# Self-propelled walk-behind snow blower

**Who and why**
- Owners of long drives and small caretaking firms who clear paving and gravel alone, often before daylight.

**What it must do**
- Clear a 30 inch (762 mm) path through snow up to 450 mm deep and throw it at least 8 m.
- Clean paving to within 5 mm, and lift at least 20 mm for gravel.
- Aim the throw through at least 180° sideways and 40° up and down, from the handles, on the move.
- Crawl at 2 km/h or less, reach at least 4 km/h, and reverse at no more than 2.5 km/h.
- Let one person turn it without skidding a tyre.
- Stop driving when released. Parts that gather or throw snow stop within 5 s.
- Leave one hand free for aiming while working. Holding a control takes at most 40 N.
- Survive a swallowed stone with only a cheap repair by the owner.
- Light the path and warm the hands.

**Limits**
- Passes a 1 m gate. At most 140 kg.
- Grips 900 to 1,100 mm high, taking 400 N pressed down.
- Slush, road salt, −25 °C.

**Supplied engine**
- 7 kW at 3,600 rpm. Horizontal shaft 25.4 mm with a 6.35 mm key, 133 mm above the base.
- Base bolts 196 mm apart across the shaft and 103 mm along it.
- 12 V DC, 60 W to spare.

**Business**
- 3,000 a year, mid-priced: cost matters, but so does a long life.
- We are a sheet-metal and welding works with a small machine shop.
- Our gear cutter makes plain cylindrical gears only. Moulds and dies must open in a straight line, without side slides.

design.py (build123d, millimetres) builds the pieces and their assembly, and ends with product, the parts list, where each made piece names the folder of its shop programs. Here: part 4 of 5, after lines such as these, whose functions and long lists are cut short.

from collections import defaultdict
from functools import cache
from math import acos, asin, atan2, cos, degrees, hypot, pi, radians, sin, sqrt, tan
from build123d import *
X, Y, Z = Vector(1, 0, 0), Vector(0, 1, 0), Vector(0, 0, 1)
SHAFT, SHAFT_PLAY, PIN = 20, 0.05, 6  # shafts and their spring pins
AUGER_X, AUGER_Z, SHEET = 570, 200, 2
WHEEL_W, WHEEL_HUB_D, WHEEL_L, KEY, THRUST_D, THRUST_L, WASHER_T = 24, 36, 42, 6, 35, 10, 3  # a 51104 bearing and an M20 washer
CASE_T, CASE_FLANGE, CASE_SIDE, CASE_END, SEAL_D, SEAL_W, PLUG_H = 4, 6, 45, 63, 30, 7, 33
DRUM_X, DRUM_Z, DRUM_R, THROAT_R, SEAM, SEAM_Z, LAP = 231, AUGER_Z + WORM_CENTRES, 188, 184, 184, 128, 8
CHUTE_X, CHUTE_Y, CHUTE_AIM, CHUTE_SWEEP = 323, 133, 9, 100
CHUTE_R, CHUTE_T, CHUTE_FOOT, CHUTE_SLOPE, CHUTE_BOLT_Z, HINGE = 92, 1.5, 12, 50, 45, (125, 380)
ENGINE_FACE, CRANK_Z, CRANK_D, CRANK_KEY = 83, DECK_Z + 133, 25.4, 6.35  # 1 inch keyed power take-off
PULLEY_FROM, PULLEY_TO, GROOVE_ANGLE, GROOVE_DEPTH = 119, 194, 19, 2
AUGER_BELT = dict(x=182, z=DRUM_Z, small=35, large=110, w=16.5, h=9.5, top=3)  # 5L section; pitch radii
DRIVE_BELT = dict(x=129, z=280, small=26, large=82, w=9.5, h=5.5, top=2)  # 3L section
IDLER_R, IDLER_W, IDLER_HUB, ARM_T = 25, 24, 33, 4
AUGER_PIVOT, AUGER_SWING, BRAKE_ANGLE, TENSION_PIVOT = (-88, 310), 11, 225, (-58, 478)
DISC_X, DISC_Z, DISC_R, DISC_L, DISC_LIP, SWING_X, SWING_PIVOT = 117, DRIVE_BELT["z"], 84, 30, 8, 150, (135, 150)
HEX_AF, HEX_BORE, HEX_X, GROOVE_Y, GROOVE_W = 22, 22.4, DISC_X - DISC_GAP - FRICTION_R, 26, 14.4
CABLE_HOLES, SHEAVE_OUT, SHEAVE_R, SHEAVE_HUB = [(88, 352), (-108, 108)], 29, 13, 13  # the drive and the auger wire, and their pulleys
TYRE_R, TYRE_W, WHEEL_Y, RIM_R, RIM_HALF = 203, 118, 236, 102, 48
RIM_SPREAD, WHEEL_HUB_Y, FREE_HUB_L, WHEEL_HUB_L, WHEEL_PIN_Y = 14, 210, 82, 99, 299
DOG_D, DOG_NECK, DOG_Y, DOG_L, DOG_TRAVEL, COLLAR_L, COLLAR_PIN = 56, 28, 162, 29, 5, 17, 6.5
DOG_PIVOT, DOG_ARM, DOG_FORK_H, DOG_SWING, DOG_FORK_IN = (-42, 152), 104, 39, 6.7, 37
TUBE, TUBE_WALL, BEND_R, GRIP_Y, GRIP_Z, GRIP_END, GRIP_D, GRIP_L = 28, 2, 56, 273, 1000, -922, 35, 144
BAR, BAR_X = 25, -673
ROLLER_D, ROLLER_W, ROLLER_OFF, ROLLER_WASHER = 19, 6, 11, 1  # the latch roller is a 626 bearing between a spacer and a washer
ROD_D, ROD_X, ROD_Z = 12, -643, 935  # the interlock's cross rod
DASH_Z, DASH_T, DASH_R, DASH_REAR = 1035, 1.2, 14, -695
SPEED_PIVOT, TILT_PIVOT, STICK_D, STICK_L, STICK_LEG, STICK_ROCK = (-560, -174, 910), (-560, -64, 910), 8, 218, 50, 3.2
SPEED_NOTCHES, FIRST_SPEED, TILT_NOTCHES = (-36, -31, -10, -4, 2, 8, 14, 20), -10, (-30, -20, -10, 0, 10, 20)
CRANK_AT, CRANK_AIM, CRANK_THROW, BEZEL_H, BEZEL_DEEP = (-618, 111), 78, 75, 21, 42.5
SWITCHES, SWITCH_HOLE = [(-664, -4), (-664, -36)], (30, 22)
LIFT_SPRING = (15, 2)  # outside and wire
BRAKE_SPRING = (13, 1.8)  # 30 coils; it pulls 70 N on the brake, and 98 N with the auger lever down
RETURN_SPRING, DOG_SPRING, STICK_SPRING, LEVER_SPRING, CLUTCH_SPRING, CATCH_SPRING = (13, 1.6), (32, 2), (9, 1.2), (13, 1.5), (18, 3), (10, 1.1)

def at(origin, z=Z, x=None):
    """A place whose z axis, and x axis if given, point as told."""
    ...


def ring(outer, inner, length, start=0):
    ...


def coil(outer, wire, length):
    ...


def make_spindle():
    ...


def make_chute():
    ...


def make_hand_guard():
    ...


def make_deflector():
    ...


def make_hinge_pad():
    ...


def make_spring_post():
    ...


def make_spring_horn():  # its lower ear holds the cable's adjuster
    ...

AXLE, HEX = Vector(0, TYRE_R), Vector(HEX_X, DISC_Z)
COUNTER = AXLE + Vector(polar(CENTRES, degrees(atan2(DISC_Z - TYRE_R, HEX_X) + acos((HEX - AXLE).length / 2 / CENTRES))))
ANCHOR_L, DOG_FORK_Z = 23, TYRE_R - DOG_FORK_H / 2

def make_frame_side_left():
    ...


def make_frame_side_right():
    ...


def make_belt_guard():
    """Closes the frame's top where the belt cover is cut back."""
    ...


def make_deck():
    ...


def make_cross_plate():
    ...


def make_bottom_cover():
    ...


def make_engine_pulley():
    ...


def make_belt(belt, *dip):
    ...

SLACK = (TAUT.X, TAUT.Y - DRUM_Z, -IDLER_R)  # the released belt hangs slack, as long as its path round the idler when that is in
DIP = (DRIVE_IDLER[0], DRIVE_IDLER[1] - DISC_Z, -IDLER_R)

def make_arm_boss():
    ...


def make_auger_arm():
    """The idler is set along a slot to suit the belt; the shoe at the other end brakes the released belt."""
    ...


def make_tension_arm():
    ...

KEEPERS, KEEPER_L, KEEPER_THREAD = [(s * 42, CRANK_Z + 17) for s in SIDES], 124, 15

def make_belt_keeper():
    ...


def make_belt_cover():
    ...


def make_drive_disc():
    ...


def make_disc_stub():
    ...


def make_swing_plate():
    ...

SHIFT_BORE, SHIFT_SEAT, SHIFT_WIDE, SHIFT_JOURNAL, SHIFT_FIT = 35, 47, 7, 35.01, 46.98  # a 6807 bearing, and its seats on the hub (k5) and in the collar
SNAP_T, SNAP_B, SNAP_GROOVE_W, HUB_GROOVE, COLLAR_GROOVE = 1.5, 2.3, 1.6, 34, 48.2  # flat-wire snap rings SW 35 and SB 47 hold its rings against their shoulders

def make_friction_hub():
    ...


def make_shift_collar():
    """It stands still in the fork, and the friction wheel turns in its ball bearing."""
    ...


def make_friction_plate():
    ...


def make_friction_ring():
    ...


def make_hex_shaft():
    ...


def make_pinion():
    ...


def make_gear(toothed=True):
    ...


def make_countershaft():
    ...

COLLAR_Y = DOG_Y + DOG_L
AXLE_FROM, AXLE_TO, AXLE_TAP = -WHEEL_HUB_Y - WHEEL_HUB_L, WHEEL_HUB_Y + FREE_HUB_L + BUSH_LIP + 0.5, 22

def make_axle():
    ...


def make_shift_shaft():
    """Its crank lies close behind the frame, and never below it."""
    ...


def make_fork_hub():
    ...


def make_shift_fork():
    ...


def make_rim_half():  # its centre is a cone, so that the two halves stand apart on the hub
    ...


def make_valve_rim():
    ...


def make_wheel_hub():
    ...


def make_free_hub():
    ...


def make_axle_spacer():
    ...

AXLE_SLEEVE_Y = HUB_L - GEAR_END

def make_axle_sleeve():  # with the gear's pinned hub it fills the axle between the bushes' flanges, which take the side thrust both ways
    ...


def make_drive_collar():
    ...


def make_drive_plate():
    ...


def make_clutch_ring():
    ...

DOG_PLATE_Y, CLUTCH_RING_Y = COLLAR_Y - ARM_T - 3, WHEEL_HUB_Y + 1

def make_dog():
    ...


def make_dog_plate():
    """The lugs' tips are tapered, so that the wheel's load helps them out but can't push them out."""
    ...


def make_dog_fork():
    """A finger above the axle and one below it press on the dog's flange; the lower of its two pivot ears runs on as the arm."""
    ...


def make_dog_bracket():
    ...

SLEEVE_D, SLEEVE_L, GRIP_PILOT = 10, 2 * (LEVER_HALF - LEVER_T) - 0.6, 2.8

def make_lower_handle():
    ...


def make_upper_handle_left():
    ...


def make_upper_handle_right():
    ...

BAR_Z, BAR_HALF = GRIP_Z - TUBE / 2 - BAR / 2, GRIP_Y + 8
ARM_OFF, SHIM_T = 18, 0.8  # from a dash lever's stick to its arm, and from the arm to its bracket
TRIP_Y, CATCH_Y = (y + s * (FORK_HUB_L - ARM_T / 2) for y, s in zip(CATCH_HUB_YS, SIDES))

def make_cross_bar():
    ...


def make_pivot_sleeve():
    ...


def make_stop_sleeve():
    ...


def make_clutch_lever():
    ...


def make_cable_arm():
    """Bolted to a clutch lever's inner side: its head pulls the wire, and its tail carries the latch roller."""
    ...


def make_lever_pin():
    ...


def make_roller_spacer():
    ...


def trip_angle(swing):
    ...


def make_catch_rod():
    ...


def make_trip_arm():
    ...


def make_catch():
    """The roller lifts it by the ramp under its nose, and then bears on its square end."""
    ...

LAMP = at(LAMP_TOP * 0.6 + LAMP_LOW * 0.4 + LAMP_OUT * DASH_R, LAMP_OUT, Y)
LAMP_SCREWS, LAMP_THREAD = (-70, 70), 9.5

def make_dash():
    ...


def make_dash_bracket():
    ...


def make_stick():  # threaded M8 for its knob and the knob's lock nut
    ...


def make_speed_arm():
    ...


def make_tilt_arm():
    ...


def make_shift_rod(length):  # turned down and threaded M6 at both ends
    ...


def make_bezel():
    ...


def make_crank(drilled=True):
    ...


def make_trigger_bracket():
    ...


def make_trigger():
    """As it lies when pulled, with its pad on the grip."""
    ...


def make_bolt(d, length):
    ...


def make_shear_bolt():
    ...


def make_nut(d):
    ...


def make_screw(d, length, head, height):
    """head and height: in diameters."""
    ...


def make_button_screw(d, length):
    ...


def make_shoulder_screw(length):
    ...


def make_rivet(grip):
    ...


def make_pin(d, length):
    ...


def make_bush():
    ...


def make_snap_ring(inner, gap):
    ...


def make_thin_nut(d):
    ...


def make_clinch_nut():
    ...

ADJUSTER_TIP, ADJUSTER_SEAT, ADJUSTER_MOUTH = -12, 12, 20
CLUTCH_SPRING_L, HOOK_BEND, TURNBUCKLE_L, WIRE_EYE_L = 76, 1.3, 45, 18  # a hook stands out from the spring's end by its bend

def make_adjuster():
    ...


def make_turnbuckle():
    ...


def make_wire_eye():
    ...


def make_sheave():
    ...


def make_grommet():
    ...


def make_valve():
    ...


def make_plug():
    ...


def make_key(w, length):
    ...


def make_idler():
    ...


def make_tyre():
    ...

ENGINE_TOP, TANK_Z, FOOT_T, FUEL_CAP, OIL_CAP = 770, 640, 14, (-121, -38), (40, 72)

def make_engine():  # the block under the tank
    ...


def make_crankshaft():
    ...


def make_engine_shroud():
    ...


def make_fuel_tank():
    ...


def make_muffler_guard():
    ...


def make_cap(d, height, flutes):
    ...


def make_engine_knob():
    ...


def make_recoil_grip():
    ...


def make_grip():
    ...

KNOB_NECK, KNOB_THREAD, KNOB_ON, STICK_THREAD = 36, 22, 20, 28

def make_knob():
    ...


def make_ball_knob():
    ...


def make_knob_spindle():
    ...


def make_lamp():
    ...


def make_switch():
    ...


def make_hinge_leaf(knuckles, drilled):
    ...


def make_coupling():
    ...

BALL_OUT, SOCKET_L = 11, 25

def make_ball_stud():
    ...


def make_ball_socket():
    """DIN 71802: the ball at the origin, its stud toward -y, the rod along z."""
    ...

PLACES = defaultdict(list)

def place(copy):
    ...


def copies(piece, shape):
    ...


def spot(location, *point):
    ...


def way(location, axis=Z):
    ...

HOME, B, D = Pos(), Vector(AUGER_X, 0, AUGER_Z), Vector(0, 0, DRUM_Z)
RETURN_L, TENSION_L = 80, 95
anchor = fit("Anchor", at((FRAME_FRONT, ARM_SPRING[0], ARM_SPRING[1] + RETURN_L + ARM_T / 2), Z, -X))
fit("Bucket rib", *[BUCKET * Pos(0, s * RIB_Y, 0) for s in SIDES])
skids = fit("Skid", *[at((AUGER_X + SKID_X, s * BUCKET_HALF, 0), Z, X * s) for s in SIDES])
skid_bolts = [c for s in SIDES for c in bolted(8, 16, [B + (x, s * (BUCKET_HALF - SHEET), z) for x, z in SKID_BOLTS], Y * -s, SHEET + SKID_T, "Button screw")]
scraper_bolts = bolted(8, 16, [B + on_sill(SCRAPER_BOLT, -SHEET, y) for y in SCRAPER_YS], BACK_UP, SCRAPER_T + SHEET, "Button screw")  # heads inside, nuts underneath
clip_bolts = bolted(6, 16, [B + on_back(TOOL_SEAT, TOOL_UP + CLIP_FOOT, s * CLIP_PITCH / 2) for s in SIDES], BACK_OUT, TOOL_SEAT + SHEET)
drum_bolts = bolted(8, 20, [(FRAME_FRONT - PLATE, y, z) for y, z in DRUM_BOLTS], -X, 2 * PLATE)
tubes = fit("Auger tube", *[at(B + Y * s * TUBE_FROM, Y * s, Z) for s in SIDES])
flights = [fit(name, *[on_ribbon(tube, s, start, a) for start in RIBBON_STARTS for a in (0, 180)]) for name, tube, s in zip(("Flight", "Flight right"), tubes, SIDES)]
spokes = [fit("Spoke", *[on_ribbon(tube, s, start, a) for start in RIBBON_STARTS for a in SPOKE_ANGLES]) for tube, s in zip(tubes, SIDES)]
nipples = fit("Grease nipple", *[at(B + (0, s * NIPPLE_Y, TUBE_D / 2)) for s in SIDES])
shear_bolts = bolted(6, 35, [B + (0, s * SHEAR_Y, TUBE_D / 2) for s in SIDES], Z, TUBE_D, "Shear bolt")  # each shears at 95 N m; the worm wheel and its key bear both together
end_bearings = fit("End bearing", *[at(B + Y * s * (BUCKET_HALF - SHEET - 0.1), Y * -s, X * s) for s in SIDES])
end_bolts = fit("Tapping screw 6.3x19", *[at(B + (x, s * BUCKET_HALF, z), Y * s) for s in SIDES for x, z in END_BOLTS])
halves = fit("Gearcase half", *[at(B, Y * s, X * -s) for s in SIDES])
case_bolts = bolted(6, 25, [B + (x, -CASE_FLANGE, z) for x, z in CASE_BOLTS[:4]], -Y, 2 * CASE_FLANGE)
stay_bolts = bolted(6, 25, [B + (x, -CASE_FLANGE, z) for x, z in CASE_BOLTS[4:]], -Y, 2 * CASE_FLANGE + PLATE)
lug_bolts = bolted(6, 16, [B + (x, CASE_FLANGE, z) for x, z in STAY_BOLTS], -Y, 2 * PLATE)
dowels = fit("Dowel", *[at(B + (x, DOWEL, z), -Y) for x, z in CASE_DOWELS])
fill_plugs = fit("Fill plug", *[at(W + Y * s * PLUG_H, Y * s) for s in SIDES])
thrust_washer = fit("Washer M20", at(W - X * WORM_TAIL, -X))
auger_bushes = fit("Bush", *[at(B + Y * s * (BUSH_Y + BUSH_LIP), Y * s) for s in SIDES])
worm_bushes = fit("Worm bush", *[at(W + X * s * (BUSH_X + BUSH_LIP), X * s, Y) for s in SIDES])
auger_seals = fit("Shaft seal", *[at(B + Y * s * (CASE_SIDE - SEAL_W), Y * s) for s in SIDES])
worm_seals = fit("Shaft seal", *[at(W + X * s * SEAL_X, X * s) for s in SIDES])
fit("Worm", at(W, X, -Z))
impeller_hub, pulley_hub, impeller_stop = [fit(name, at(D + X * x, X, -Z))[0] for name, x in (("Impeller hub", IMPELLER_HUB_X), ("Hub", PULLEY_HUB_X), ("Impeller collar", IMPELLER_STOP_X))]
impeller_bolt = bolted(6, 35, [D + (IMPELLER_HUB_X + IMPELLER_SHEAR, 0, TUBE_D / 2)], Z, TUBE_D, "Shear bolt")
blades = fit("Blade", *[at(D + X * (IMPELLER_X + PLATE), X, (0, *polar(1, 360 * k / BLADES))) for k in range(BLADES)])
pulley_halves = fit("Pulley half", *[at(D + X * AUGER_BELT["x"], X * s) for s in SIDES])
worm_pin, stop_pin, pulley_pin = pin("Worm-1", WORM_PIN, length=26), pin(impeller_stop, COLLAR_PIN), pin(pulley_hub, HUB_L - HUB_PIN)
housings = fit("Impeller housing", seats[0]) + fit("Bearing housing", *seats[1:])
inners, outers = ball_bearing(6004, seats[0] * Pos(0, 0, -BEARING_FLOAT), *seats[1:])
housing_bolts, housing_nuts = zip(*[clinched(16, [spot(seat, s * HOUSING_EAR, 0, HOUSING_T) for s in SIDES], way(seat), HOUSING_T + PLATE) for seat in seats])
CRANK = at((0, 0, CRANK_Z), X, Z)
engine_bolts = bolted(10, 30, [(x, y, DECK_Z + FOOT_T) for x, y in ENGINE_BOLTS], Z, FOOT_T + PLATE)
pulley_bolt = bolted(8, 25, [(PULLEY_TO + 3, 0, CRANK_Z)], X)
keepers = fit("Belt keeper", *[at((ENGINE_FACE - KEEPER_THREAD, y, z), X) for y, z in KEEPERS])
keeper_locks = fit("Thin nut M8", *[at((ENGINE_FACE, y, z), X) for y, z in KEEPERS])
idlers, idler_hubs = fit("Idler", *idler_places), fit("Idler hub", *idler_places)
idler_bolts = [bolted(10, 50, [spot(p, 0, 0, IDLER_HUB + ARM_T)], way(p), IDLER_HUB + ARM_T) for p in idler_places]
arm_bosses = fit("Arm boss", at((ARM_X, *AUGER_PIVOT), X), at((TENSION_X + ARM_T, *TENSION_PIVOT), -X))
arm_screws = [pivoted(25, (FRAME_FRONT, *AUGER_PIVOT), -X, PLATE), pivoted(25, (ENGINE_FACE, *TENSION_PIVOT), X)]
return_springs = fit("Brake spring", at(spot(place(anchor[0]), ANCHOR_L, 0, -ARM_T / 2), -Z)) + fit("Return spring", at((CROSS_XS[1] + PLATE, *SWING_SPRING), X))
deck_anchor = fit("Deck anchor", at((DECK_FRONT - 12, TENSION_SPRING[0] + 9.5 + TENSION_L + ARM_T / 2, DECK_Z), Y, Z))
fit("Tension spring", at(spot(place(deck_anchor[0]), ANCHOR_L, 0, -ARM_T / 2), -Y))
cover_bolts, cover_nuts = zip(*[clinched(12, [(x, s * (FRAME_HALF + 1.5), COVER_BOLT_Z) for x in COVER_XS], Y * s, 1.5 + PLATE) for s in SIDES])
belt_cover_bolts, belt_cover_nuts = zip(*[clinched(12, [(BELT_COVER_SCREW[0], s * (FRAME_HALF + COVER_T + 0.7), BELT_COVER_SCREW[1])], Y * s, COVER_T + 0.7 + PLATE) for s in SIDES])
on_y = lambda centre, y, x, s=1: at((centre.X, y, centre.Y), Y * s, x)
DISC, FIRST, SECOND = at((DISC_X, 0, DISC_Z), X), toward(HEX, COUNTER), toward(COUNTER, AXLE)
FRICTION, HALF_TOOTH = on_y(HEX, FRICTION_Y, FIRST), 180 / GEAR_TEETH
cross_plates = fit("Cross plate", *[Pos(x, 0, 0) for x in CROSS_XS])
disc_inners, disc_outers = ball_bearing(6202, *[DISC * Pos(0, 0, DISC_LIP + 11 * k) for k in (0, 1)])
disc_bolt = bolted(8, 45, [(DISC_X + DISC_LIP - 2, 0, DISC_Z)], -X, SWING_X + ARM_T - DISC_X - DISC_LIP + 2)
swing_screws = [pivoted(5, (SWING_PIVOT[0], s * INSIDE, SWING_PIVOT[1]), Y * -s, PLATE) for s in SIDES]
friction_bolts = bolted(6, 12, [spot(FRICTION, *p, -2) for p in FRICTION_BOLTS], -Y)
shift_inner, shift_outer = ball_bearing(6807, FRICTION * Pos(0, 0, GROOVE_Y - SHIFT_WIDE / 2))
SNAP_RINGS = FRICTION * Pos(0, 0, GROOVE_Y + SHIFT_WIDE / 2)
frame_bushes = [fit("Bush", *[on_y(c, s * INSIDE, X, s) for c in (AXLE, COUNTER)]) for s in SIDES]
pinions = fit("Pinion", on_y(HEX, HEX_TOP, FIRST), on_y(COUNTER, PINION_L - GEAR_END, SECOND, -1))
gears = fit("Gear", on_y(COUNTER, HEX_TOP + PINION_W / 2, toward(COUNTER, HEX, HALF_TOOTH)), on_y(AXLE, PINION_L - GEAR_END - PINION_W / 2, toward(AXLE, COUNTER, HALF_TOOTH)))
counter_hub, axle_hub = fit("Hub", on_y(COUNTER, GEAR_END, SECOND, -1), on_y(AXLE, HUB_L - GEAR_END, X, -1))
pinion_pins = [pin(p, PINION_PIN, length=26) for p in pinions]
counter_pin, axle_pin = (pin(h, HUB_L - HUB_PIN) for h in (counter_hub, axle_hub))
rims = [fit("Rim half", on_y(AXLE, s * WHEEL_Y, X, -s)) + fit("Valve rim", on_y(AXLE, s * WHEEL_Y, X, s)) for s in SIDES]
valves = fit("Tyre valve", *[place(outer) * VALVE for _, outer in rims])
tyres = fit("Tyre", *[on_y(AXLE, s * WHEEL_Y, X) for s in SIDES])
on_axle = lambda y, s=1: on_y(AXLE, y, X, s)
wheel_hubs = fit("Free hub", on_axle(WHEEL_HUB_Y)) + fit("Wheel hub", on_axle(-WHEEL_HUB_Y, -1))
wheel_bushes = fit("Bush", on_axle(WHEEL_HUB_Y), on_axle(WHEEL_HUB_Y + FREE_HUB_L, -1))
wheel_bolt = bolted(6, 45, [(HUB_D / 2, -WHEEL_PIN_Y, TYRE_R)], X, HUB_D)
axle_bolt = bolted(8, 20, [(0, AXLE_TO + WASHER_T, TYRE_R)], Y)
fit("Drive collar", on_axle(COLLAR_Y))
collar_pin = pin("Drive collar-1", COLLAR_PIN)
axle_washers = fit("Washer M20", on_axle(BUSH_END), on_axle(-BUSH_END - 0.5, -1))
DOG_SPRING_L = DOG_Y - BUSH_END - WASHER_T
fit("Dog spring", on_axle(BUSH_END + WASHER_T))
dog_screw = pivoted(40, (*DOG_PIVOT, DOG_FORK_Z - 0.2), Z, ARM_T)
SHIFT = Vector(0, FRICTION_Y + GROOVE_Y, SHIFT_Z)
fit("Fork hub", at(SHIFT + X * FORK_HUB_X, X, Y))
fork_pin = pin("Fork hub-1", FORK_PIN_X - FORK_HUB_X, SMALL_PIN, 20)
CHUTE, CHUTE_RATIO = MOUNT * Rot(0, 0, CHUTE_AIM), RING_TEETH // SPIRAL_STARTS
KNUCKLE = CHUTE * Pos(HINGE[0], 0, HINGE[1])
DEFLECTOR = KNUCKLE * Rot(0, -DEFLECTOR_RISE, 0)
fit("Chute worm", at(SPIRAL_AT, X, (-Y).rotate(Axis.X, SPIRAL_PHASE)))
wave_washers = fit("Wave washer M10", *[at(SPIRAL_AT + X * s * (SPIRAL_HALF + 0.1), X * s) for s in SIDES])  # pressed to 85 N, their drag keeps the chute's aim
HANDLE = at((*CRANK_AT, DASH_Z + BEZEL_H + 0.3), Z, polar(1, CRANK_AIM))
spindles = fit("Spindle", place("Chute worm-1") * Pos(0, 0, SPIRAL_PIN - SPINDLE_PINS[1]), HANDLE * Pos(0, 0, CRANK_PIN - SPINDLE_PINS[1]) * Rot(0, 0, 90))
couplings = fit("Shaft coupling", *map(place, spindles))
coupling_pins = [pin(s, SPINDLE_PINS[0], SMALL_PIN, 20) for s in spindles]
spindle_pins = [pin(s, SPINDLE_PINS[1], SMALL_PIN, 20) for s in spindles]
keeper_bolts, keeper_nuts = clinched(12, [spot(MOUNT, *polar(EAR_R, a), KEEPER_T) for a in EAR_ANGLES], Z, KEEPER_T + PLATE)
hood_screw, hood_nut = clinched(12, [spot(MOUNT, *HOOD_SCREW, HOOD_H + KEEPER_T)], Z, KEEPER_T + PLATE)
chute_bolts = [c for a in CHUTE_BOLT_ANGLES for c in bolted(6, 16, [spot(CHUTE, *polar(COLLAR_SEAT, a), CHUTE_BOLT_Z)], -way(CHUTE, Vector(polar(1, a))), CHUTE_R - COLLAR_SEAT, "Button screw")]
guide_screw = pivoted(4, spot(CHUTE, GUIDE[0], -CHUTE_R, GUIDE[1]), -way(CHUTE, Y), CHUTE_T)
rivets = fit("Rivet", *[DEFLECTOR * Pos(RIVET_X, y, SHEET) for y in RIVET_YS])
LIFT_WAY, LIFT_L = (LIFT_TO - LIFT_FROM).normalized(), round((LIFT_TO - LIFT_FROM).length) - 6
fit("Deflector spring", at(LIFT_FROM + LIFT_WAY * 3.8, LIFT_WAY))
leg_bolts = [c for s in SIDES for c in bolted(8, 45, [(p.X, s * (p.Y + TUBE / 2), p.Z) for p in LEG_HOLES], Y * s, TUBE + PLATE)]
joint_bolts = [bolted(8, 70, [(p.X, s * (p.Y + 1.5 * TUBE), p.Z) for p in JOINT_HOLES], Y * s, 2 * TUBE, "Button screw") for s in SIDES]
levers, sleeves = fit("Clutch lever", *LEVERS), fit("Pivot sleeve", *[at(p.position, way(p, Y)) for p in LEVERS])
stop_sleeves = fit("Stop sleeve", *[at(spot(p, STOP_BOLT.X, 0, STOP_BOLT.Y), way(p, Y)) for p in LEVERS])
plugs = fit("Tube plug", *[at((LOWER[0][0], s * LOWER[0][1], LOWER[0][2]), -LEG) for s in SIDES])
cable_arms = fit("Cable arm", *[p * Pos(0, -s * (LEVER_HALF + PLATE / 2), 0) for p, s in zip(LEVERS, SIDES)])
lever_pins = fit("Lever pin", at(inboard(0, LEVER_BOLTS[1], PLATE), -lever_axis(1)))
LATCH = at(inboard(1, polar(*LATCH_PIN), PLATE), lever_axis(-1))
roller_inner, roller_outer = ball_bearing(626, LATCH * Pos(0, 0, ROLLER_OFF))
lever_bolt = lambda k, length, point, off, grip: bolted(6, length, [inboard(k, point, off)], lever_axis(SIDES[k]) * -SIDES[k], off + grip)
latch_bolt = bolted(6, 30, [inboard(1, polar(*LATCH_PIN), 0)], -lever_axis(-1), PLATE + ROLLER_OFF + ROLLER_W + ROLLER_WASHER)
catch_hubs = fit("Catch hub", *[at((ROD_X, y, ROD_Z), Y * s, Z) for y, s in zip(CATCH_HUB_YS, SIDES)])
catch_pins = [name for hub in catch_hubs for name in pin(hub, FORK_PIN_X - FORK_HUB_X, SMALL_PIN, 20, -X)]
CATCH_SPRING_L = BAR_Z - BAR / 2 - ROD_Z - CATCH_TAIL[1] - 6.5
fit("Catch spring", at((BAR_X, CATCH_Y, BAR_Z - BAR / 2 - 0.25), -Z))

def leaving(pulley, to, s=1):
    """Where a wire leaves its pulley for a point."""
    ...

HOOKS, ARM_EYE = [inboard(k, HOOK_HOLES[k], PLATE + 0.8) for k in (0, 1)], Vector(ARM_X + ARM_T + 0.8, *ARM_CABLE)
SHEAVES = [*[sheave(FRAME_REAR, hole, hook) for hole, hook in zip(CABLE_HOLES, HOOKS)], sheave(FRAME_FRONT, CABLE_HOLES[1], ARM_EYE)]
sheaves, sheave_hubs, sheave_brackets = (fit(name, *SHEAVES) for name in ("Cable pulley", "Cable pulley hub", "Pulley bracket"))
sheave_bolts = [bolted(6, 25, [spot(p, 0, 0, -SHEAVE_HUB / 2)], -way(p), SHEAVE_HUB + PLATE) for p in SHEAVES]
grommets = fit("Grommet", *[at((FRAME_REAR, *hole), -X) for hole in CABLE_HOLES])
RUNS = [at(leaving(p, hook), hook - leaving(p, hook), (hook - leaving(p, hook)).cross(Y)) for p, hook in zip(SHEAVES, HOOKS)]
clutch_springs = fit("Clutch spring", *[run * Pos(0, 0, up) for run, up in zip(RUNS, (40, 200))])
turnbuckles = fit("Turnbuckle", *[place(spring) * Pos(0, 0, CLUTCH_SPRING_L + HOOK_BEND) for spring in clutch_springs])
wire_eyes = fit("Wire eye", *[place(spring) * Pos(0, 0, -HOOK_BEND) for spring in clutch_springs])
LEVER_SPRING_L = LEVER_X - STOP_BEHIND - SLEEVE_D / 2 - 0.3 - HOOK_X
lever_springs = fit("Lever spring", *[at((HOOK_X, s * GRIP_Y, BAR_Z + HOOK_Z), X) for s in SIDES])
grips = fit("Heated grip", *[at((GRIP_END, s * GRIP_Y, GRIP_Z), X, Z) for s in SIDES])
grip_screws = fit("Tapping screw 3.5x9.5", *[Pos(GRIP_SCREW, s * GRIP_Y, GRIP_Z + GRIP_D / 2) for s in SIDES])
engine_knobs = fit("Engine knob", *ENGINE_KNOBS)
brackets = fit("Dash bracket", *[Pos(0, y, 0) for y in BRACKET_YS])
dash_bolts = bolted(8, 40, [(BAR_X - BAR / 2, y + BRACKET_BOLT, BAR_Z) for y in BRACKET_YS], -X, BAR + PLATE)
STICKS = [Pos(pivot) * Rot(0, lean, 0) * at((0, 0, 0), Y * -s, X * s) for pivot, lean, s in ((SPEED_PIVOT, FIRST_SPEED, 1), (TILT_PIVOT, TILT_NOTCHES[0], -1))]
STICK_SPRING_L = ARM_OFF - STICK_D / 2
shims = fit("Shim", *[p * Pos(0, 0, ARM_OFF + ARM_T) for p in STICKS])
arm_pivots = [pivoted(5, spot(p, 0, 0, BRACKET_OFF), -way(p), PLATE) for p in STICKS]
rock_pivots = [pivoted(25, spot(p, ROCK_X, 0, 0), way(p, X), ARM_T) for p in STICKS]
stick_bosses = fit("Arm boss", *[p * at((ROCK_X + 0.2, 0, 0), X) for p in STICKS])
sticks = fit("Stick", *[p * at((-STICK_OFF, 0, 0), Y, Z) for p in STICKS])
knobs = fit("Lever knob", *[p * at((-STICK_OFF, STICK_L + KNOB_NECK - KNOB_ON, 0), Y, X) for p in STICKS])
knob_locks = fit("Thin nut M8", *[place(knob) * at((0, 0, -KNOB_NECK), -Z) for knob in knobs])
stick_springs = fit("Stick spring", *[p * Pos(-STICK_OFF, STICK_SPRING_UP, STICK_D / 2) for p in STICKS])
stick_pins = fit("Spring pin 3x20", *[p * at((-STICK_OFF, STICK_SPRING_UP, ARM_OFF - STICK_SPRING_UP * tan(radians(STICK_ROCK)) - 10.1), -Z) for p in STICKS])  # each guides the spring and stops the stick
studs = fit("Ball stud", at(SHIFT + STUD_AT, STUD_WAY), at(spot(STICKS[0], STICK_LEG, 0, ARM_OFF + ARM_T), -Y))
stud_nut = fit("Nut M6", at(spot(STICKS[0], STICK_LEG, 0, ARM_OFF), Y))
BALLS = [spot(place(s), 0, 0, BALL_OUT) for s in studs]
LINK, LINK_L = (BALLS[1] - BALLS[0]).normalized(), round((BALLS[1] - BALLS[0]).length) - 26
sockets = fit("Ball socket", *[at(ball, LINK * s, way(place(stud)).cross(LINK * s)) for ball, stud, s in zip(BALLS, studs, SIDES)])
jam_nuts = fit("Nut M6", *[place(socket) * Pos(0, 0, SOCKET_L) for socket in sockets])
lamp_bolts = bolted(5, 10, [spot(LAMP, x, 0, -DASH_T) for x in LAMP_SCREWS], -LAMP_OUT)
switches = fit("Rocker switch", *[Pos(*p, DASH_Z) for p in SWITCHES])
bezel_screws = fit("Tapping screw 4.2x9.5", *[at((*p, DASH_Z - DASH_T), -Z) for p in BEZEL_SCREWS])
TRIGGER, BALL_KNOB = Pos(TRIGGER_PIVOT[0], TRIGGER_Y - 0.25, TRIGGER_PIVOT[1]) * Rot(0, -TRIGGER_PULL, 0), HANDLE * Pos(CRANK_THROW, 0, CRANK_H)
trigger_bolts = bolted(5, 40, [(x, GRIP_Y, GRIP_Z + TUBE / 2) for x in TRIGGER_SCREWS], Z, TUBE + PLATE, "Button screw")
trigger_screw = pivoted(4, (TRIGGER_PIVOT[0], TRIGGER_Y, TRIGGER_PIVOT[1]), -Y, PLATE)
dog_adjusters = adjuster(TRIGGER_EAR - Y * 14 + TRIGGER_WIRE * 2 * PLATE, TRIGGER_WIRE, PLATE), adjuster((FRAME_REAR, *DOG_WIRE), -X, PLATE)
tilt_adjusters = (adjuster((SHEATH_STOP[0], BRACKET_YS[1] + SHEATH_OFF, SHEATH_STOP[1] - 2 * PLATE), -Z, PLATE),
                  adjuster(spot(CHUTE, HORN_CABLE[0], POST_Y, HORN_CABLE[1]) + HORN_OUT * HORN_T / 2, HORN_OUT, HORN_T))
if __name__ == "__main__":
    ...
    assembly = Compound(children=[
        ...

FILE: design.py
        *copies("Spindle", make_spindle()),  # Spindle
        *copies("Wave washer M10", ring(20, 10.5, 0.5)),  # Wave washer M10
        CHUTE * make_chute(),  # Chute-1
        CHUTE * Pos(30, 4.5 - CHUTE_R, 115) * make_hand_guard(),  # Hand guard-1
        CHUTE * make_spring_horn(),  # Spring horn-1
        DEFLECTOR * make_deflector(),  # Deflector-1
        DEFLECTOR * make_hinge_pad(),  # Hinge pad-1
        DEFLECTOR * make_spring_post(),  # Spring post-1
        KNUCKLE * Rot(0, -CHUTE_SLOPE, 180) * make_hinge_leaf((-38, 0, 38), False),  # Chute leaf-1
        DEFLECTOR * make_hinge_leaf((-19, 19), True),  # Deflector leaf-1
        *copies("Deflector spring", coil(*LIFT_SPRING, LIFT_L)),  # Deflector spring
        HOME * make_deck(),  # Deck-1
        HOME * make_frame_side_left(),  # Frame side left-1
        HOME * make_frame_side_right(),  # Frame side right-1
        *copies("Cross plate", make_cross_plate()),  # Cross plate
        HOME * make_bottom_cover(),  # Bottom cover-1
        HOME * make_belt_guard(),  # Belt guard-1
        HOME * make_belt_cover(),  # Belt cover-1
        HOME * make_engine(),  # Engine-1
        CRANK * make_crankshaft(),  # Crankshaft-1
        HOME * make_engine_shroud(),  # Engine shroud-1
        HOME * make_fuel_tank(),  # Fuel tank-1
        HOME * make_muffler_guard(),  # Muffler guard-1
        Pos(*FUEL_CAP, ENGINE_TOP + 5) * make_cap(88, 30, 10),  # Fuel cap-1
        Pos(*OIL_CAP, ENGINE_TOP - 30) * make_cap(58, 50, 8),  # Oil cap-1
        Pos(-205, -96, 600) * make_recoil_grip(),  # Recoil grip-1
        *copies("Engine knob", make_engine_knob()),  # Engine knob
        CRANK * make_engine_pulley(),  # Engine pulley-1
        CRANK * Pos(CRANK_D / 2 - 3.6, 0, 157) * make_key(CRANK_KEY, 50),  # Crank key-1
        CRANK * ring(28, 9, 3, PULLEY_TO),  # Crank washer-1
        at((AUGER_BELT["x"], 0, DRUM_Z), X, Y) * make_belt(AUGER_BELT, SLACK),  # Auger belt-1
        at((DRIVE_BELT["x"], 0, DISC_Z), X, Y) * make_belt(DRIVE_BELT, DIP),  # Drive belt-1
        *copies("Belt keeper", make_belt_keeper()),  # Belt keeper
        HOME * make_auger_arm(),  # Auger arm-1
        HOME * make_tension_arm(),  # Tension arm-1
        *copies("Arm boss", make_arm_boss()),  # Arm boss
        *copies("Idler", make_idler()),  # Idler
        *copies("Idler hub", ring(15.9, 10.1, IDLER_HUB)),  # Idler hub
        *copies("Return spring", coil(*RETURN_SPRING, RETURN_L)),  # Return spring
        *copies("Brake spring", coil(*BRAKE_SPRING, RETURN_L)),  # Brake spring
        *copies("Tension spring", coil(*RETURN_SPRING, TENSION_L)),  # Tension spring
        *copies("Cable pulley", make_sheave()),  # Cable pulley
        *copies("Cable pulley hub", ring(11.9, 6.1, SHEAVE_HUB, -SHEAVE_HUB / 2)),  # Cable pulley hub
        *copies("Cable adjuster", make_adjuster()),  # Cable adjuster
        *copies("Clutch spring", coil(*CLUTCH_SPRING, CLUTCH_SPRING_L)),  # Clutch spring
        *copies("Turnbuckle", make_turnbuckle()),  # Turnbuckle
        *copies("Wire eye", make_wire_eye()),  # Wire eye
        *copies("Grommet", make_grommet()),  # Grommet
        HOME * make_swing_plate(),  # Swing plate-1
        DISC * make_drive_disc(),  # Drive disc-1
        DISC * make_disc_stub(),  # Disc stub-1
        DISC * ring(20, 8.4, 2, DISC_LIP - 2),  # Disc washer-1
        on_y(HEX, 0, FIRST) * make_hex_shaft(),  # Hex shaft-1
        FRICTION * make_friction_hub(),  # Friction hub-1
        FRICTION * make_friction_plate(),  # Friction plate-1
        FRICTION * make_friction_ring(),  # Friction ring-1
        FRICTION * Pos(0, 0, GROOVE_Y) * make_shift_collar(),  # Shift collar-1
        SNAP_RINGS * make_snap_ring(HUB_GROOVE, 4),  # Hub snap ring-1
        SNAP_RINGS * make_snap_ring(COLLAR_GROOVE - 2 * SNAP_B, 8),  # Collar snap ring-1
        *copies("Pinion", make_pinion()),  # Pinion
        *copies("Gear", make_gear()),  # Gear
        on_y(COUNTER, 0, SECOND) * make_countershaft(),  # Countershaft-1
        on_axle(0) * make_axle(),  # Axle-1
        on_axle(-WHEEL_HUB_Y) * make_axle_spacer(),  # Axle spacer-1
        on_axle(AXLE_SLEEVE_Y) * make_axle_sleeve(),  # Axle sleeve-1
        on_axle(AXLE_TO) * ring(28, 9, WASHER_T),  # Axle washer-1
        *copies("Rim half", make_rim_half()),  # Rim half
        *copies("Valve rim", make_valve_rim()),  # Valve rim
        *copies("Tyre valve", make_valve()),  # Tyre valve
        *copies("Wheel hub", make_wheel_hub()),  # Wheel hub
        *copies("Free hub", make_free_hub()),  # Free hub
        *copies("Tyre", make_tyre()),  # Tyre
        *copies("Drive collar", make_drive_collar()),  # Drive collar
        on_axle(COLLAR_Y + COLLAR_L - ARM_T) * make_drive_plate(),  # Drive plate-1
        on_axle(CLUTCH_RING_Y) * make_clutch_ring(),  # Clutch ring-1
        on_axle(DOG_Y) * make_dog(),  # Dog-1
        on_axle(DOG_PLATE_Y) * make_dog_plate(),  # Dog plate-1
        *copies("Dog spring", coil(*DOG_SPRING, DOG_SPRING_L)),  # Dog spring
        Pos(*DOG_PIVOT, DOG_FORK_Z) * make_dog_fork(),  # Dog fork-1
        Pos(0, 0, DOG_FORK_Z - 0.2) * make_dog_bracket(),  # Dog bracket-1
        Pos(SHIFT) * make_shift_shaft(),  # Shift shaft-1
        *copies("Fork hub", make_fork_hub()),  # Fork hub
        at(SHIFT + X * HEX_X, X, Y) * make_shift_fork(),  # Shift fork-1
        at((BALLS[0] + BALLS[1]) / 2, LINK) * make_shift_rod(LINK_L),  # Shift rod-1
        *copies("Ball stud", make_ball_stud()),  # Ball stud
        *copies("Ball socket", make_ball_socket()),  # Ball socket
        HOME * make_lower_handle(),  # Lower handle-1
        HOME * make_upper_handle_left(),  # Upper handle left-1
        HOME * make_upper_handle_right(),  # Upper handle right-1
        Pos(BAR_X, 0, BAR_Z) * make_cross_bar(),  # Cross bar-1
        *copies("Pivot sleeve", make_pivot_sleeve()),  # Pivot sleeve
        *copies("Stop sleeve", make_stop_sleeve()),  # Stop sleeve
        *copies("Tube plug", make_plug()),  # Tube plug
        *copies("Clutch lever", make_clutch_lever()),  # Clutch lever
        *copies("Cable arm", make_cable_arm()),  # Cable arm
        *copies("Lever pin", make_lever_pin()),  # Lever pin
        LATCH * make_roller_spacer(),  # Roller spacer-1
        LATCH * ring(SLEEVE_D, 6.2, ROLLER_WASHER, ROLLER_OFF + ROLLER_W),  # Roller washer-1
        *copies("Lever spring", coil(*LEVER_SPRING, LEVER_SPRING_L)),  # Lever spring
        at((ROD_X, 0, ROD_Z), Y, Z) * make_catch_rod(),  # Catch rod-1
        *copies("Catch hub", make_fork_hub()),  # Catch hub
        at((ROD_X, TRIP_Y, ROD_Z), -Y, X) * Rot(0, 0, trip_angle(0)) * make_trip_arm(),  # Trip arm-1
        at((ROD_X, CATCH_Y, ROD_Z), -Y, X) * make_catch(),  # Catch-1
        *copies("Catch spring", coil(*CATCH_SPRING, CATCH_SPRING_L)),  # Catch spring
        *copies("Heated grip", make_grip()),  # Heated grip
        HOME * make_trigger_bracket(),  # Trigger bracket-1
        TRIGGER * make_trigger(),  # Trigger-1
        HOME * make_dash(),  # Dash-1
        *copies("Dash bracket", make_dash_bracket()),  # Dash bracket
        *copies("Stick", make_stick()),  # Stick
        *copies("Shim", ring(30, 10.2, SHIM_T)),  # Shim
        STICKS[0] * make_speed_arm(),  # Speed arm-1
        STICKS[1] * make_tilt_arm(),  # Tilt arm-1
        *copies("Stick spring", coil(*STICK_SPRING, STICK_SPRING_L)),  # Stick spring
        *copies("Lever knob", make_knob()),  # Lever knob

        Pos(*CRANK_AT, DASH_Z) * make_bezel(),  # Bezel-1
        HANDLE * make_crank(),  # Crank-1
        BALL_KNOB * make_ball_knob(),  # Crank knob-1
        BALL_KNOB * make_knob_spindle(),  # Knob spindle-1
        *copies("Shaft coupling", make_coupling()),  # Shaft coupling
        LAMP * make_lamp(),  # Lamp-1
        *copies("Rocker switch", make_switch()),  # Rocker switch
        *copies("Bush", make_bush()),  # Bush
        *copies("Shaft seal", ring(SEAL_D + 0.2, SHAFT - 0.8, SEAL_W)),  # Shaft seal
        *copies("Bearing 626 inner", ring(10.2, 6, ROLLER_W)),  # Bearing 626 inner
        *copies("Bearing 626 outer", ring(ROLLER_D, 10.8, ROLLER_W)),  # Bearing 626 outer
        *copies("Bearing 6004 inner", ring(27, 20, 12)),  # Bearing 6004 inner
        *copies("Bearing 6004 outer", ring(42, 27.6, 12)),  # Bearing 6004 outer
        *copies("Bearing 6202 inner", ring(21.4, 15, 11)),  # Bearing 6202 inner
        *copies("Bearing 6202 outer", ring(35, 22, 11)),  # Bearing 6202 outer
        *copies("Bearing 6807 inner", ring(39.5, SHIFT_BORE, SHIFT_WIDE)),  # Bearing 6807 inner
        *copies("Bearing 6807 outer", ring(SHIFT_SEAT, 40, SHIFT_WIDE)),  # Bearing 6807 outer
        *copies("Washer M20", ring(37, 21, WASHER_T)),  # Washer M20
        *copies("Rivet", make_rivet(SHEET + 2 * CHUTE_T)),  # Rivet
        *copies("Bolt M5x10", make_bolt(5, 10)),  # Bolt M5x10
        *copies("Bolt M6x12", make_bolt(6, 12)),  # Bolt M6x12
        *copies("Bolt M6x16", make_bolt(6, 16)),  # Bolt M6x16
        *copies("Bolt M6x25", make_bolt(6, 25)),  # Bolt M6x25
        *copies("Bolt M6x30", make_bolt(6, 30)),  # Bolt M6x30
        *copies("Bolt M6x45", make_bolt(6, 45)),  # Bolt M6x45
        *copies("Bolt M6x55", make_bolt(6, 55)),  # Bolt M6x55
        *copies("Bolt M6x70", make_bolt(6, 70)),  # Bolt M6x70
        *copies("Bolt M8x20", make_bolt(8, 20)),  # Bolt M8x20
        *copies("Bolt M8x25", make_bolt(8, 25)),  # Bolt M8x25
        *copies("Bolt M8x40", make_bolt(8, 40)),  # Bolt M8x40
        *copies("Bolt M8x45", make_bolt(8, 45)),  # Bolt M8x45
        *copies("Bolt M10x30", make_bolt(10, 30)),  # Bolt M10x30
        *copies("Bolt M10x50", make_bolt(10, 50)),  # Bolt M10x50
        *copies("Shear bolt M6x35", make_shear_bolt()),  # Shear bolt M6x35
        *copies("Button screw M5x40", make_button_screw(5, 40)),  # Button screw M5x40
        *copies("Button screw M6x16", make_button_screw(6, 16)),  # Button screw M6x16
        *copies("Button screw M8x16", make_button_screw(8, 16)),  # Button screw M8x16
        *copies("Button screw M8x70", make_button_screw(8, 70)),  # Button screw M8x70
        *copies("Nut M5", make_nut(5)),  # Nut M5
        *copies("Nut M6", make_nut(6)),  # Nut M6
        *copies("Nut M8", make_nut(8)),  # Nut M8
        *copies("Nut M10", make_nut(10)),  # Nut M10
        *copies("Thin nut M6", make_thin_nut(6)),  # Thin nut M6
        *copies("Thin nut M8", make_thin_nut(8)),  # Thin nut M8
        *copies("Clinch nut M6", make_clinch_nut()),  # Clinch nut M6
        *copies("Tapping screw 3.5x9.5", make_screw(3.5, 9.5, 1.9, 0.83)),  # Tapping screw 3.5x9.5
        *copies("Tapping screw 4.2x9.5", make_screw(4.2, 9.5, 1.9, 0.83)),  # Tapping screw 4.2x9.5
        *copies("Tapping screw 6.3x19", make_screw(6.3, 19, 1.9, 0.83)),  # Tapping screw 6.3x19
        *copies("Shoulder screw 4", make_shoulder_screw(4)),  # Shoulder screw 4
        *copies("Shoulder screw 5", make_shoulder_screw(5)),  # Shoulder screw 5
        *copies("Shoulder screw 25", make_shoulder_screw(25)),  # Shoulder screw 25
        *copies("Shoulder screw 40", make_shoulder_screw(40)),  # Shoulder screw 40
        *copies("Spring pin 3x20", make_pin(3, 20)),  # Spring pin 3x20
        *copies("Spring pin 4x20", make_pin(4, 20)),  # Spring pin 4x20
        *copies("Spring pin 6x26", make_pin(6, 26)),  # Spring pin 6x26
        *copies("Spring pin 6x32", make_pin(6, 32)),  # Spring pin 6x32
    ])

    # ------------------------------------------------------------ the product
    ORANGE, BLACK, ZINC, STEEL, PLASTIC = "#f2600c paint", "#0c0c0e paint", "zinc steel", "steel", "#1c1c1e plastic"
    ENGINE = "302 cc snow engine, 7 kW at 3600 rpm, with tank, muffler, recoil and mains starter, and 60 W alternator with rectifier, 12 V DC regulator and fuse"

    MADE = {
        ("steel DC01", ORANGE): "Bucket back, Bucket side left, Bucket side right, Bucket rib, Drum, Drum hood, Duct, Duct wall, Chute, Deflector, Hinge pad, Bottom cover",
        ("mild steel S235", ORANGE): "Drum back, Chute flange, Worm bracket, Anchor, Stay lug, Hand guard, Spring post",
        ("structural steel S355", ORANGE): "Spring horn",
        ("structural steel S355", BLACK): "Flight, Flight right, Spoke, Blade",
        ("steel DC01", BLACK): "Dash, Clutch lever, Pulley half",
        ("mild steel S235", BLACK): "Auger tube, Stay, Impeller plate, Impeller hub, Hub, Trigger bracket, Deck, Frame side left, Frame side right, Cross plate, Dog bracket, Shift shaft, "
                                    "Lower handle, Upper handle left, Upper handle right, Cross bar, Pivot sleeve, Dash bracket, Skid, Shift rod, Pulley bracket, Belt guard, Cable arm",
        ("mild steel S235", ZINC): "Auger arm, Tension arm, Arm boss, Swing plate, Friction plate, Fork hub, Shift fork, Speed arm, Tilt arm, Spindle, Stop sleeve, "
                                   "Lever pin, Roller spacer, Catch rod, Trip arm, Catch, Axle spacer, Axle sleeve, Drive collar, Front spacer, Rear spacer",
        ("structural steel S355", ZINC): "Dog fork, Dog plate",
        ("mild steel S235", "#b3161c paint"): "Trigger",
        ("steel DC01", "#b8babd paint"): "Rim half, Valve rim",
        ("mild steel S235", "#b8babd paint"): "Wheel hub, Free hub",
        ("wear steel 450 HB", "#b8babd paint"): "Clutch ring",
        ("wear steel 450 HB", ZINC): "Drive plate",
        ("alloy steel 42CrMo4", STEEL): "Gear",
        ("steel C45", BLACK): "Scraper",
        ("steel C45", STEEL): "Auger shaft, Impeller shaft, Hex shaft, Countershaft",
        ("free-cutting steel 11SMnPb30", ZINC): "Engine pulley, Friction hub",
        ("free-cutting steel 11SMnPb30", STEEL): "Disc stub",
        ("case-hardening steel 16MnCr5", STEEL): "Worm",
        ("sintered steel", STEEL): "Pinion",
        ("phosphor bronze", "bronze"): "Worm bush",
        ("case-hardening steel 16MnCr5", ZINC): "Dog",
        ("aluminium 6061-T6", "aluminium"): "Shift collar",
        ("aluminium A380", "aluminium"): "Gearcase half, Bearing housing, Impeller housing",
        ("aluminium A356", "aluminium"): "Drive disc",
        ("zinc", "chrome"): "Crank",
        ("ABS", "chrome"): "Bezel",
        ("PP", PLASTIC): "Belt cover, Tool clip",
        ("PA6-GF30", PLASTIC): "End bearing, Chute ring, Keeper ring, Tool",
        ("acetal (POM)", PLASTIC): "Chute worm",
        ("rubber NR", "black rubber"): "Friction ring",
        ("stainless steel 304", "stainless steel"): "Deflector spring",
        ("spring steel", ZINC): "Return spring, Brake spring, Dog spring, Stick spring, Lever spring, Tension spring, Clutch spring, Catch spring",
    }
    STANDARDS = {"Bolt": "ISO4017", "Button screw": "ISO7380", "Nut": "ISO10511", "Thin nut": "ISO4035", "Clinch nut": "CLINCH", "Washer": "ISO7089", "Tapping screw": "TAPPING"}
    SEALED = {"Bearing 6807": "35 x 47 x 7", "Bearing 626": "6 x 19 x 6", "Bearing 6004": "20 x 42 x 12", "Bearing 6202": "15 x 35 x 11"}

    def unit(name, finish, material="steel", grams=None, **more):
        return {"bought": name, "finish": finish, "material": material, **({"grams": grams} if grams else {}), **more}

    def thread(d, start, end, male=True):
        return {"male": male, "d": d, "pitch": {5: 0.8, 6: 1, 8: 1.25}[d], "from": start, "to": end}

    def standard(piece):
        kind, _, size = piece.rpartition(" ")
        if kind == "Spring pin":
            return unit(f"ISO 8752 spring pin {size}", "blackened steel", "spring steel")
        if kind == "Shoulder screw":
            return unit(f"shoulder screw 10 x {size}, M8", ZINC, threads=[thread(8, (0, 0, 0), (0, 0, -13))])
        if kind.startswith("Bearing ") and size in ("inner", "outer"):
            return unit(f"sealed ball {kind.lower()}, {SEALED[kind]}", STEEL) if kind in SEALED else {"bought": kind.upper()}
        return kind in STANDARDS and {"bought": f"{STANDARDS[kind]} {size}", "finish": ZINC}  # zinc flake, for the weather

    def put(names, source, travel=150):
        return {"put": [names] if isinstance(names, str) else names, "from": source, "travel": travel}

    def led(names, *path):
        return {"put": [names] if isinstance(names, str) else names, "path": path}

    def driven(names, travel=80, *before):
        """Steps that bring fasteners, bushes and the like along their own axes, after any other moves on their way in."""
        ways = defaultdict(list)
        for name in names:
            ways[name.startswith("Nut"), tuple(round(v, 6) for v in way(place(name)))].append(name)
        return [led(ways[key], Vector(key[1]) * travel, *before) for key in sorted(ways, key=lambda key: key[0])]

    def adjusted(names):
        return [*driven(names[:2], 8), *driven(names[2:], 24)]

    def group(name, first, *steps):
        return {"group": name, "steps": [{"put": [first]}, *steps]}

    def dash_lever(k, arm):
        p, down = STICKS[k], Z * -250
        return [led(shims[k], way(p) * -30, down), led(arm, way(p) * -30, down), *driven(arm_pivots[k], 25, down),
                group(f"lever {k + 1}", stick_bosses[k], put(sticks[k], way(p, Y))), put(f"@lever {k + 1}", -way(p, Y), 300), *driven(rock_pivots[k], 45, down),
                led(stick_springs[k], way(p, X) * 45, way(p) * -20, down), *driven([stick_pins[k]], 30, down), put(knob_locks[k], way(p, Y)), put(knobs[k], way(p, Y))]

    def wound(*names):  # the belts are endless, and are worked over their pulleys
        return [{"put": [name], "in_place": "wound"} for name in names]

    def joined(how, host, *others):
        return [[other, host, how] for other in others]

    def joint(name, kind, on, moves, point, axis, **more):
        return {"name": name, "type": kind, "on": on, "moves": moves, "at": point, "axis": axis, **more}

    def ends(spring, length, first, second):
        return {"copy": spring, "from": [first, place(spring).position], "to": [second, spot(place(spring), 0, 0, length)]}

    def cable(d, *through, finish="black rubber"):
        return {"d": d, "finish": finish, "through": [[body, Vector(point), Vector(heading).normalized()] for body, point, heading in through]}

    def through(names, body, s=1):
        """A wire's way through an adjuster: s = 1 into its sheath, s = -1 out of it."""
        p = place(names[-1])
        return [(body, spot(p, 0, 0, z), way(p) * s) for z in (ADJUSTER_TIP, ADJUSTER_MOUTH)[::s]]

    def bowden(start, first, *between, second, end, body="frame"):
        """The wire from start to end, and its sheath from the first adjuster to the second."""
        sheath = [*through(first, "frame"), *between, *through(second, body, -1)]
        return [cable(1.6, *start, *sheath, end), cable(5, *sheath[1:-1])]

    def clutch_wire(k, body):
        """From a lever down to the frame."""
        down = -way(RUNS[k])
        return [(body, HOOKS[k], down), ("frame", spot(place(turnbuckles[k]), 0, 0, TURNBUCKLE_L), down), ("frame", spot(place(wire_eyes[k]), 0, 0, -WIRE_EYE_L), down),
                ("frame", RUNS[k].position, down), ("frame", spot(SHEAVES[k], 0, -SHEAVE_R, 0), X)]

    def down_handle(s, inward):
        """Where a cable is tied along the inside of an upper handle."""
        return [("frame", (-500, s * (GRIP_Y - inward), 890), (145, 0, -248)), ("frame", (-400, s * (GRIP_Y - inward - 8), 725), (145, -s * 60, -220))]

    def harness(k):
        """The k-th wire's way from the cross bar, behind the catch and down the right handle."""
        off = 3 * k
        return [("frame", (-696 - off, -185, 965), -Z), ("frame", (-640, -238 - off, 885), (1, -0.4, -0.3)), *down_handle(-1, 18 + off)]

    ENGINE_PARTS = ["Engine-1", "Crankshaft-1", "Engine shroud-1", "Fuel tank-1", "Muffler guard-1", "Fuel cap-1", "Oil cap-1", "Recoil grip-1", *engine_knobs]
    PULLEYS, DASH_LEVERS = ("drive pulley", "auger pulley", "front pulley"), ("speed", "tilt")
    ON_AXLE, ON_HEX = (0, 0, TYRE_R), (HEX_X, 0, DISC_Z)
    TILT_SWING = TILT_NOTCHES[-1] - TILT_NOTCHES[0]
    CRANK_RANGE = [(s * CHUTE_SWEEP - CHUTE_AIM) * CHUTE_RATIO for s in (-1, 1)]
    SPEED_RANGE = [SPEED_NOTCHES[0] - FIRST_SPEED, SPEED_NOTCHES[-1] - FIRST_SPEED]
    ARM_RUN = leaving(SHEAVES[2], ARM_EYE, -1)
    tab = lambda k, s: Vector(SWITCHES[k][0] + s * 8.5, SWITCHES[k][1], DASH_Z - 27)
    lead = lambda s, k: Vector(GRIP_END + GRIP_L, s * (GRIP_Y - 15.5), GRIP_Z + 2 * k)
    lamp_lead = lambda k: spot(LAMP, 2 * k, 0, -10)

    product = {
        "name": "Two-stage snow blower",
        "yearly": 3000,
        "pieces": {
            **{name: {"folder": name.lower().replace(" ", "_"), "material": material, "finish": finish} for (material, finish), names in MADE.items() for name in names.split(", ")},
            "Belt keeper": {"folder": "belt_keeper", "material": "mild steel S235", "finish": ZINC, "threads": [thread(8, (0, 0, 0), (0, 0, KEEPER_THREAD + 7))]},
            "Deck anchor": {"folder": "anchor", "material": "mild steel S235", "finish": BLACK},
            "Axle": {"folder": "axle", "material": "alloy steel 42CrMo4", "finish": STEEL, "threads": [thread(8, (0, 0, AXLE_TO), (0, 0, AXLE_TO - AXLE_TAP), False)]},
            "Catch hub": {"folder": "fork_hub", "material": "mild steel S235", "finish": ZINC},
            "Impeller collar": {"folder": "drive_collar", "material": "mild steel S235", "finish": ZINC},
            "Stick": {"folder": "stick", "material": "structural steel S355", "finish": ZINC, "threads": [thread(8, (0, 0, STICK_L), (0, 0, STICK_L - STICK_THREAD))]},

            **{piece: standard(piece) for piece in PLACES if standard(piece)},
            "Engine": unit(ENGINE, "aluminium", "aluminium", 20000, threads=[thread(8, (ENGINE_FACE, *p), (ENGINE_FACE - 20, *p), False) for p in [TENSION_PIVOT, *KEEPERS]]),
            "Crankshaft": unit(ENGINE, STEEL, threads=[thread(8, (0, 0, PULLEY_TO - 1), (0, 0, PULLEY_TO - 30), False)]),
            "Engine shroud": unit(ENGINE, "#161618 paint", grams=3000),
            "Fuel tank": unit(ENGINE, "#1b1b1d paint", grams=2000),
            "Muffler guard": unit(ENGINE, "#26262a paint", grams=1800),
            "Fuel cap": unit(ENGINE, "#ee2a1e plastic", "PA6", 80),
            "Oil cap": unit(ENGINE, "#f2a81d plastic", "PA6", 50),
            "Recoil grip": unit(ENGINE, "#a8141c plastic", "PP", 60),
            "Engine knob": unit(ENGINE, "#a8141c plastic", "PP"),
            "Worm wheel": unit("throated worm wheel, module 3, 20 teeth, for a two-start left-hand worm at 48 centres, aluminium bronze CuAl10Ni, 20 H7 keyed", "bronze", "aluminium bronze"),
            "Shear bolt M6x35": unit("grooved shear bolt M6 x 35, class 5.8, necks 4.4", ZINC, threads=[thread(6, (0, 0, -25), (0, 0, -35))]),
            "Wave washer M10": unit("light wave spring washer 10.5 x 20 x 0.5, one wave, 1.4 mm free, 120 N/mm", ZINC, "spring steel"),
            "Grease nipple": unit("drive-in grease nipple 6 mm, short shank", ZINC),
            "Fill plug": {"bought": "ISO4017 M8x10", "finish": ZINC},
            "Crank key": unit("parallel key 6.35 x 6.35 x 50", STEEL),
            "Wheel key": unit("DIN 6885 key 6x6x40", STEEL),
            "Crank washer": unit("DIN 440 washer M8", ZINC),
            "Axle washer": unit("DIN 440 washer M8", ZINC),
            "Shim": unit("nylon washer 10.2 x 30 x 0.8", PLASTIC, "PA6"),
            "Roller washer": unit("washer 6.2 x 10 x 1", ZINC),
            "Disc washer": unit("washer 8.4 x 20 x 2", ZINC),
            "Auger belt": unit("5L410 aramid V-belt", "black rubber", "rubber CR"),
            "Drive belt": unit("3L330 V-belt", "black rubber", "rubber CR"),
            "Idler": unit("flat idler pulley 50 x 24 with sealed ball bearing", ZINC, grams=140),
            "Idler hub": unit("flat idler pulley 50 x 24 with sealed ball bearing", ZINC),
            "Tyre": unit("tubeless snow tyre 16 x 4.80-8", "black rubber", "rubber NR", 2600),
            "Bush": unit("flanged sintered bronze bush 20 x 24 x 16, flange 28 x 2", "bronze", "sintered bronze"),
            "Hub snap ring": unit("flat-wire snap ring SW 35 for shafts, 1.5 x 2.3", "blackened steel", "spring steel", flexible=True),
            "Collar snap ring": unit("flat-wire snap ring SB 47 for bores, 1.5 x 2.3", "blackened steel", "spring steel", flexible=True),
            "Shaft seal": unit("radial shaft seal 20 x 30 x 7", "black rubber", "rubber NBR"),
            "Thrust bearing": unit("thrust ball bearing 51104", STEEL),
            "Dowel": {"bought": "ISO2338 5x10"},
            "Tyre valve": unit("snap-in tyre valve TR412", "black rubber", "rubber EPDM"),
            "Tube plug": unit("ribbed plug for 28 x 2 tube", PLASTIC, "TPE"),
            "Grommet": unit("push-in grommet for a 6.2 mm hole in 3 mm sheet", "black rubber", "rubber EPDM"),
            "Cable adjuster": unit("Bowden cable adjuster M6 x 32", ZINC, threads=[thread(6, (0, 0, ADJUSTER_TIP), (0, 0, 10))]),
            "Turnbuckle": unit("cable turnbuckle M5 with eye and lock nut, 20 mm of take-up", ZINC),
            "Wire eye": unit("swaged eye for 1.6 mm wire rope", ZINC),
            "Cable pulley": unit("cable pulley 30 x 8 with sealed ball bearing, 2RS", PLASTIC, "PA6"),
            "Cable pulley hub": unit("cable pulley 30 x 8 with sealed ball bearing, 2RS", ZINC),
            "Rivet": {"bought": "RIVET 4x5", "finish": "stainless steel", "material": "stainless steel 304"},  # of the hinge's metal
            "Chute leaf": unit("butt hinge 96 x 46", "stainless steel"),
            "Deflector leaf": unit("butt hinge 96 x 46", "stainless steel"),
            "Ball stud": unit("DIN 71802 angle joint C10 M6", ZINC, threads=[thread(6, (0, 0, 0), (0, 0, -12.5))]),
            "Ball socket": unit("DIN 71802 angle joint C10 M6", ZINC, threads=[thread(6, (0, 0, SOCKET_L), (0, 0, SOCKET_L - 15), False)]),
            "Shaft coupling": unit("flexible shaft end coupling, 10 mm bore", ZINC),
            "Lever knob": unit("oval lever knob M8", PLASTIC, "PP", 70, threads=[thread(8, (0, 0, -KNOB_NECK), (0, 0, KNOB_THREAD - KNOB_NECK), False)]),
            "Crank knob": unit("revolving ball knob M8", PLASTIC, "PP", 90),
            "Knob spindle": unit("revolving ball knob M8", ZINC, threads=[thread(8, (0, 0, 0), (0, 0, -12))]),
            "Heated grip": unit("heated grip 12 V 15 W with thermostat", "#262628 rubber", "rubber EPDM"),
            "Lamp": unit("LED lamp 12 V 10 W", "#e6e8ea plastic", "PC", 120, threads=[thread(5, (x, 0, 0), (x, 0, LAMP_THREAD), False) for x in LAMP_SCREWS]),
            "Rocker switch": unit("snap-in rocker switch 12 V 16 A, 30 x 22", PLASTIC, "PA6", 15),
        },
        "bodies": {
            "frame": ["Deck-1"],
            "crankshaft": ["Crankshaft-1", "Engine pulley-1", "Crank key-1", "Crank washer-1", *pulley_bolt],
            "impeller": ["Impeller shaft-1", "Worm-1", "Thrust bearing-1", *thrust_washer, "Impeller plate-1", impeller_hub, pulley_hub, inners[0], "Front spacer-1", "Rear spacer-1", *blades, *pulley_halves, impeller_stop, *impeller_bolt, *worm_pin, *stop_pin, *pulley_pin],
            "augers": ["Auger shaft-1", "Worm wheel-1", "Wheel key-1", *tubes, *flights[0], *flights[1], *spokes[0], *spokes[1], *nipples, *shear_bolts],
            "auger arm": ["Auger arm-1", arm_bosses[0], idler_hubs[0], *idler_bolts[0]],
            "auger idler": idlers[:1],
            "tension arm": ["Tension arm-1", arm_bosses[1], idler_hubs[1], *idler_bolts[1]],
            "drive idler": idlers[1:],
            "swing plate": ["Swing plate-1", "Disc stub-1", "Disc washer-1", *disc_inners, *disc_bolt],
            "disc": ["Drive disc-1", *disc_outers],

            "hex shaft": ["Hex shaft-1", pinions[0], *pinion_pins[0], *inners[1:]],
            "friction wheel": ["Friction hub-1", "Friction plate-1", "Friction ring-1", *friction_bolts, *shift_inner, "Hub snap ring-1"],
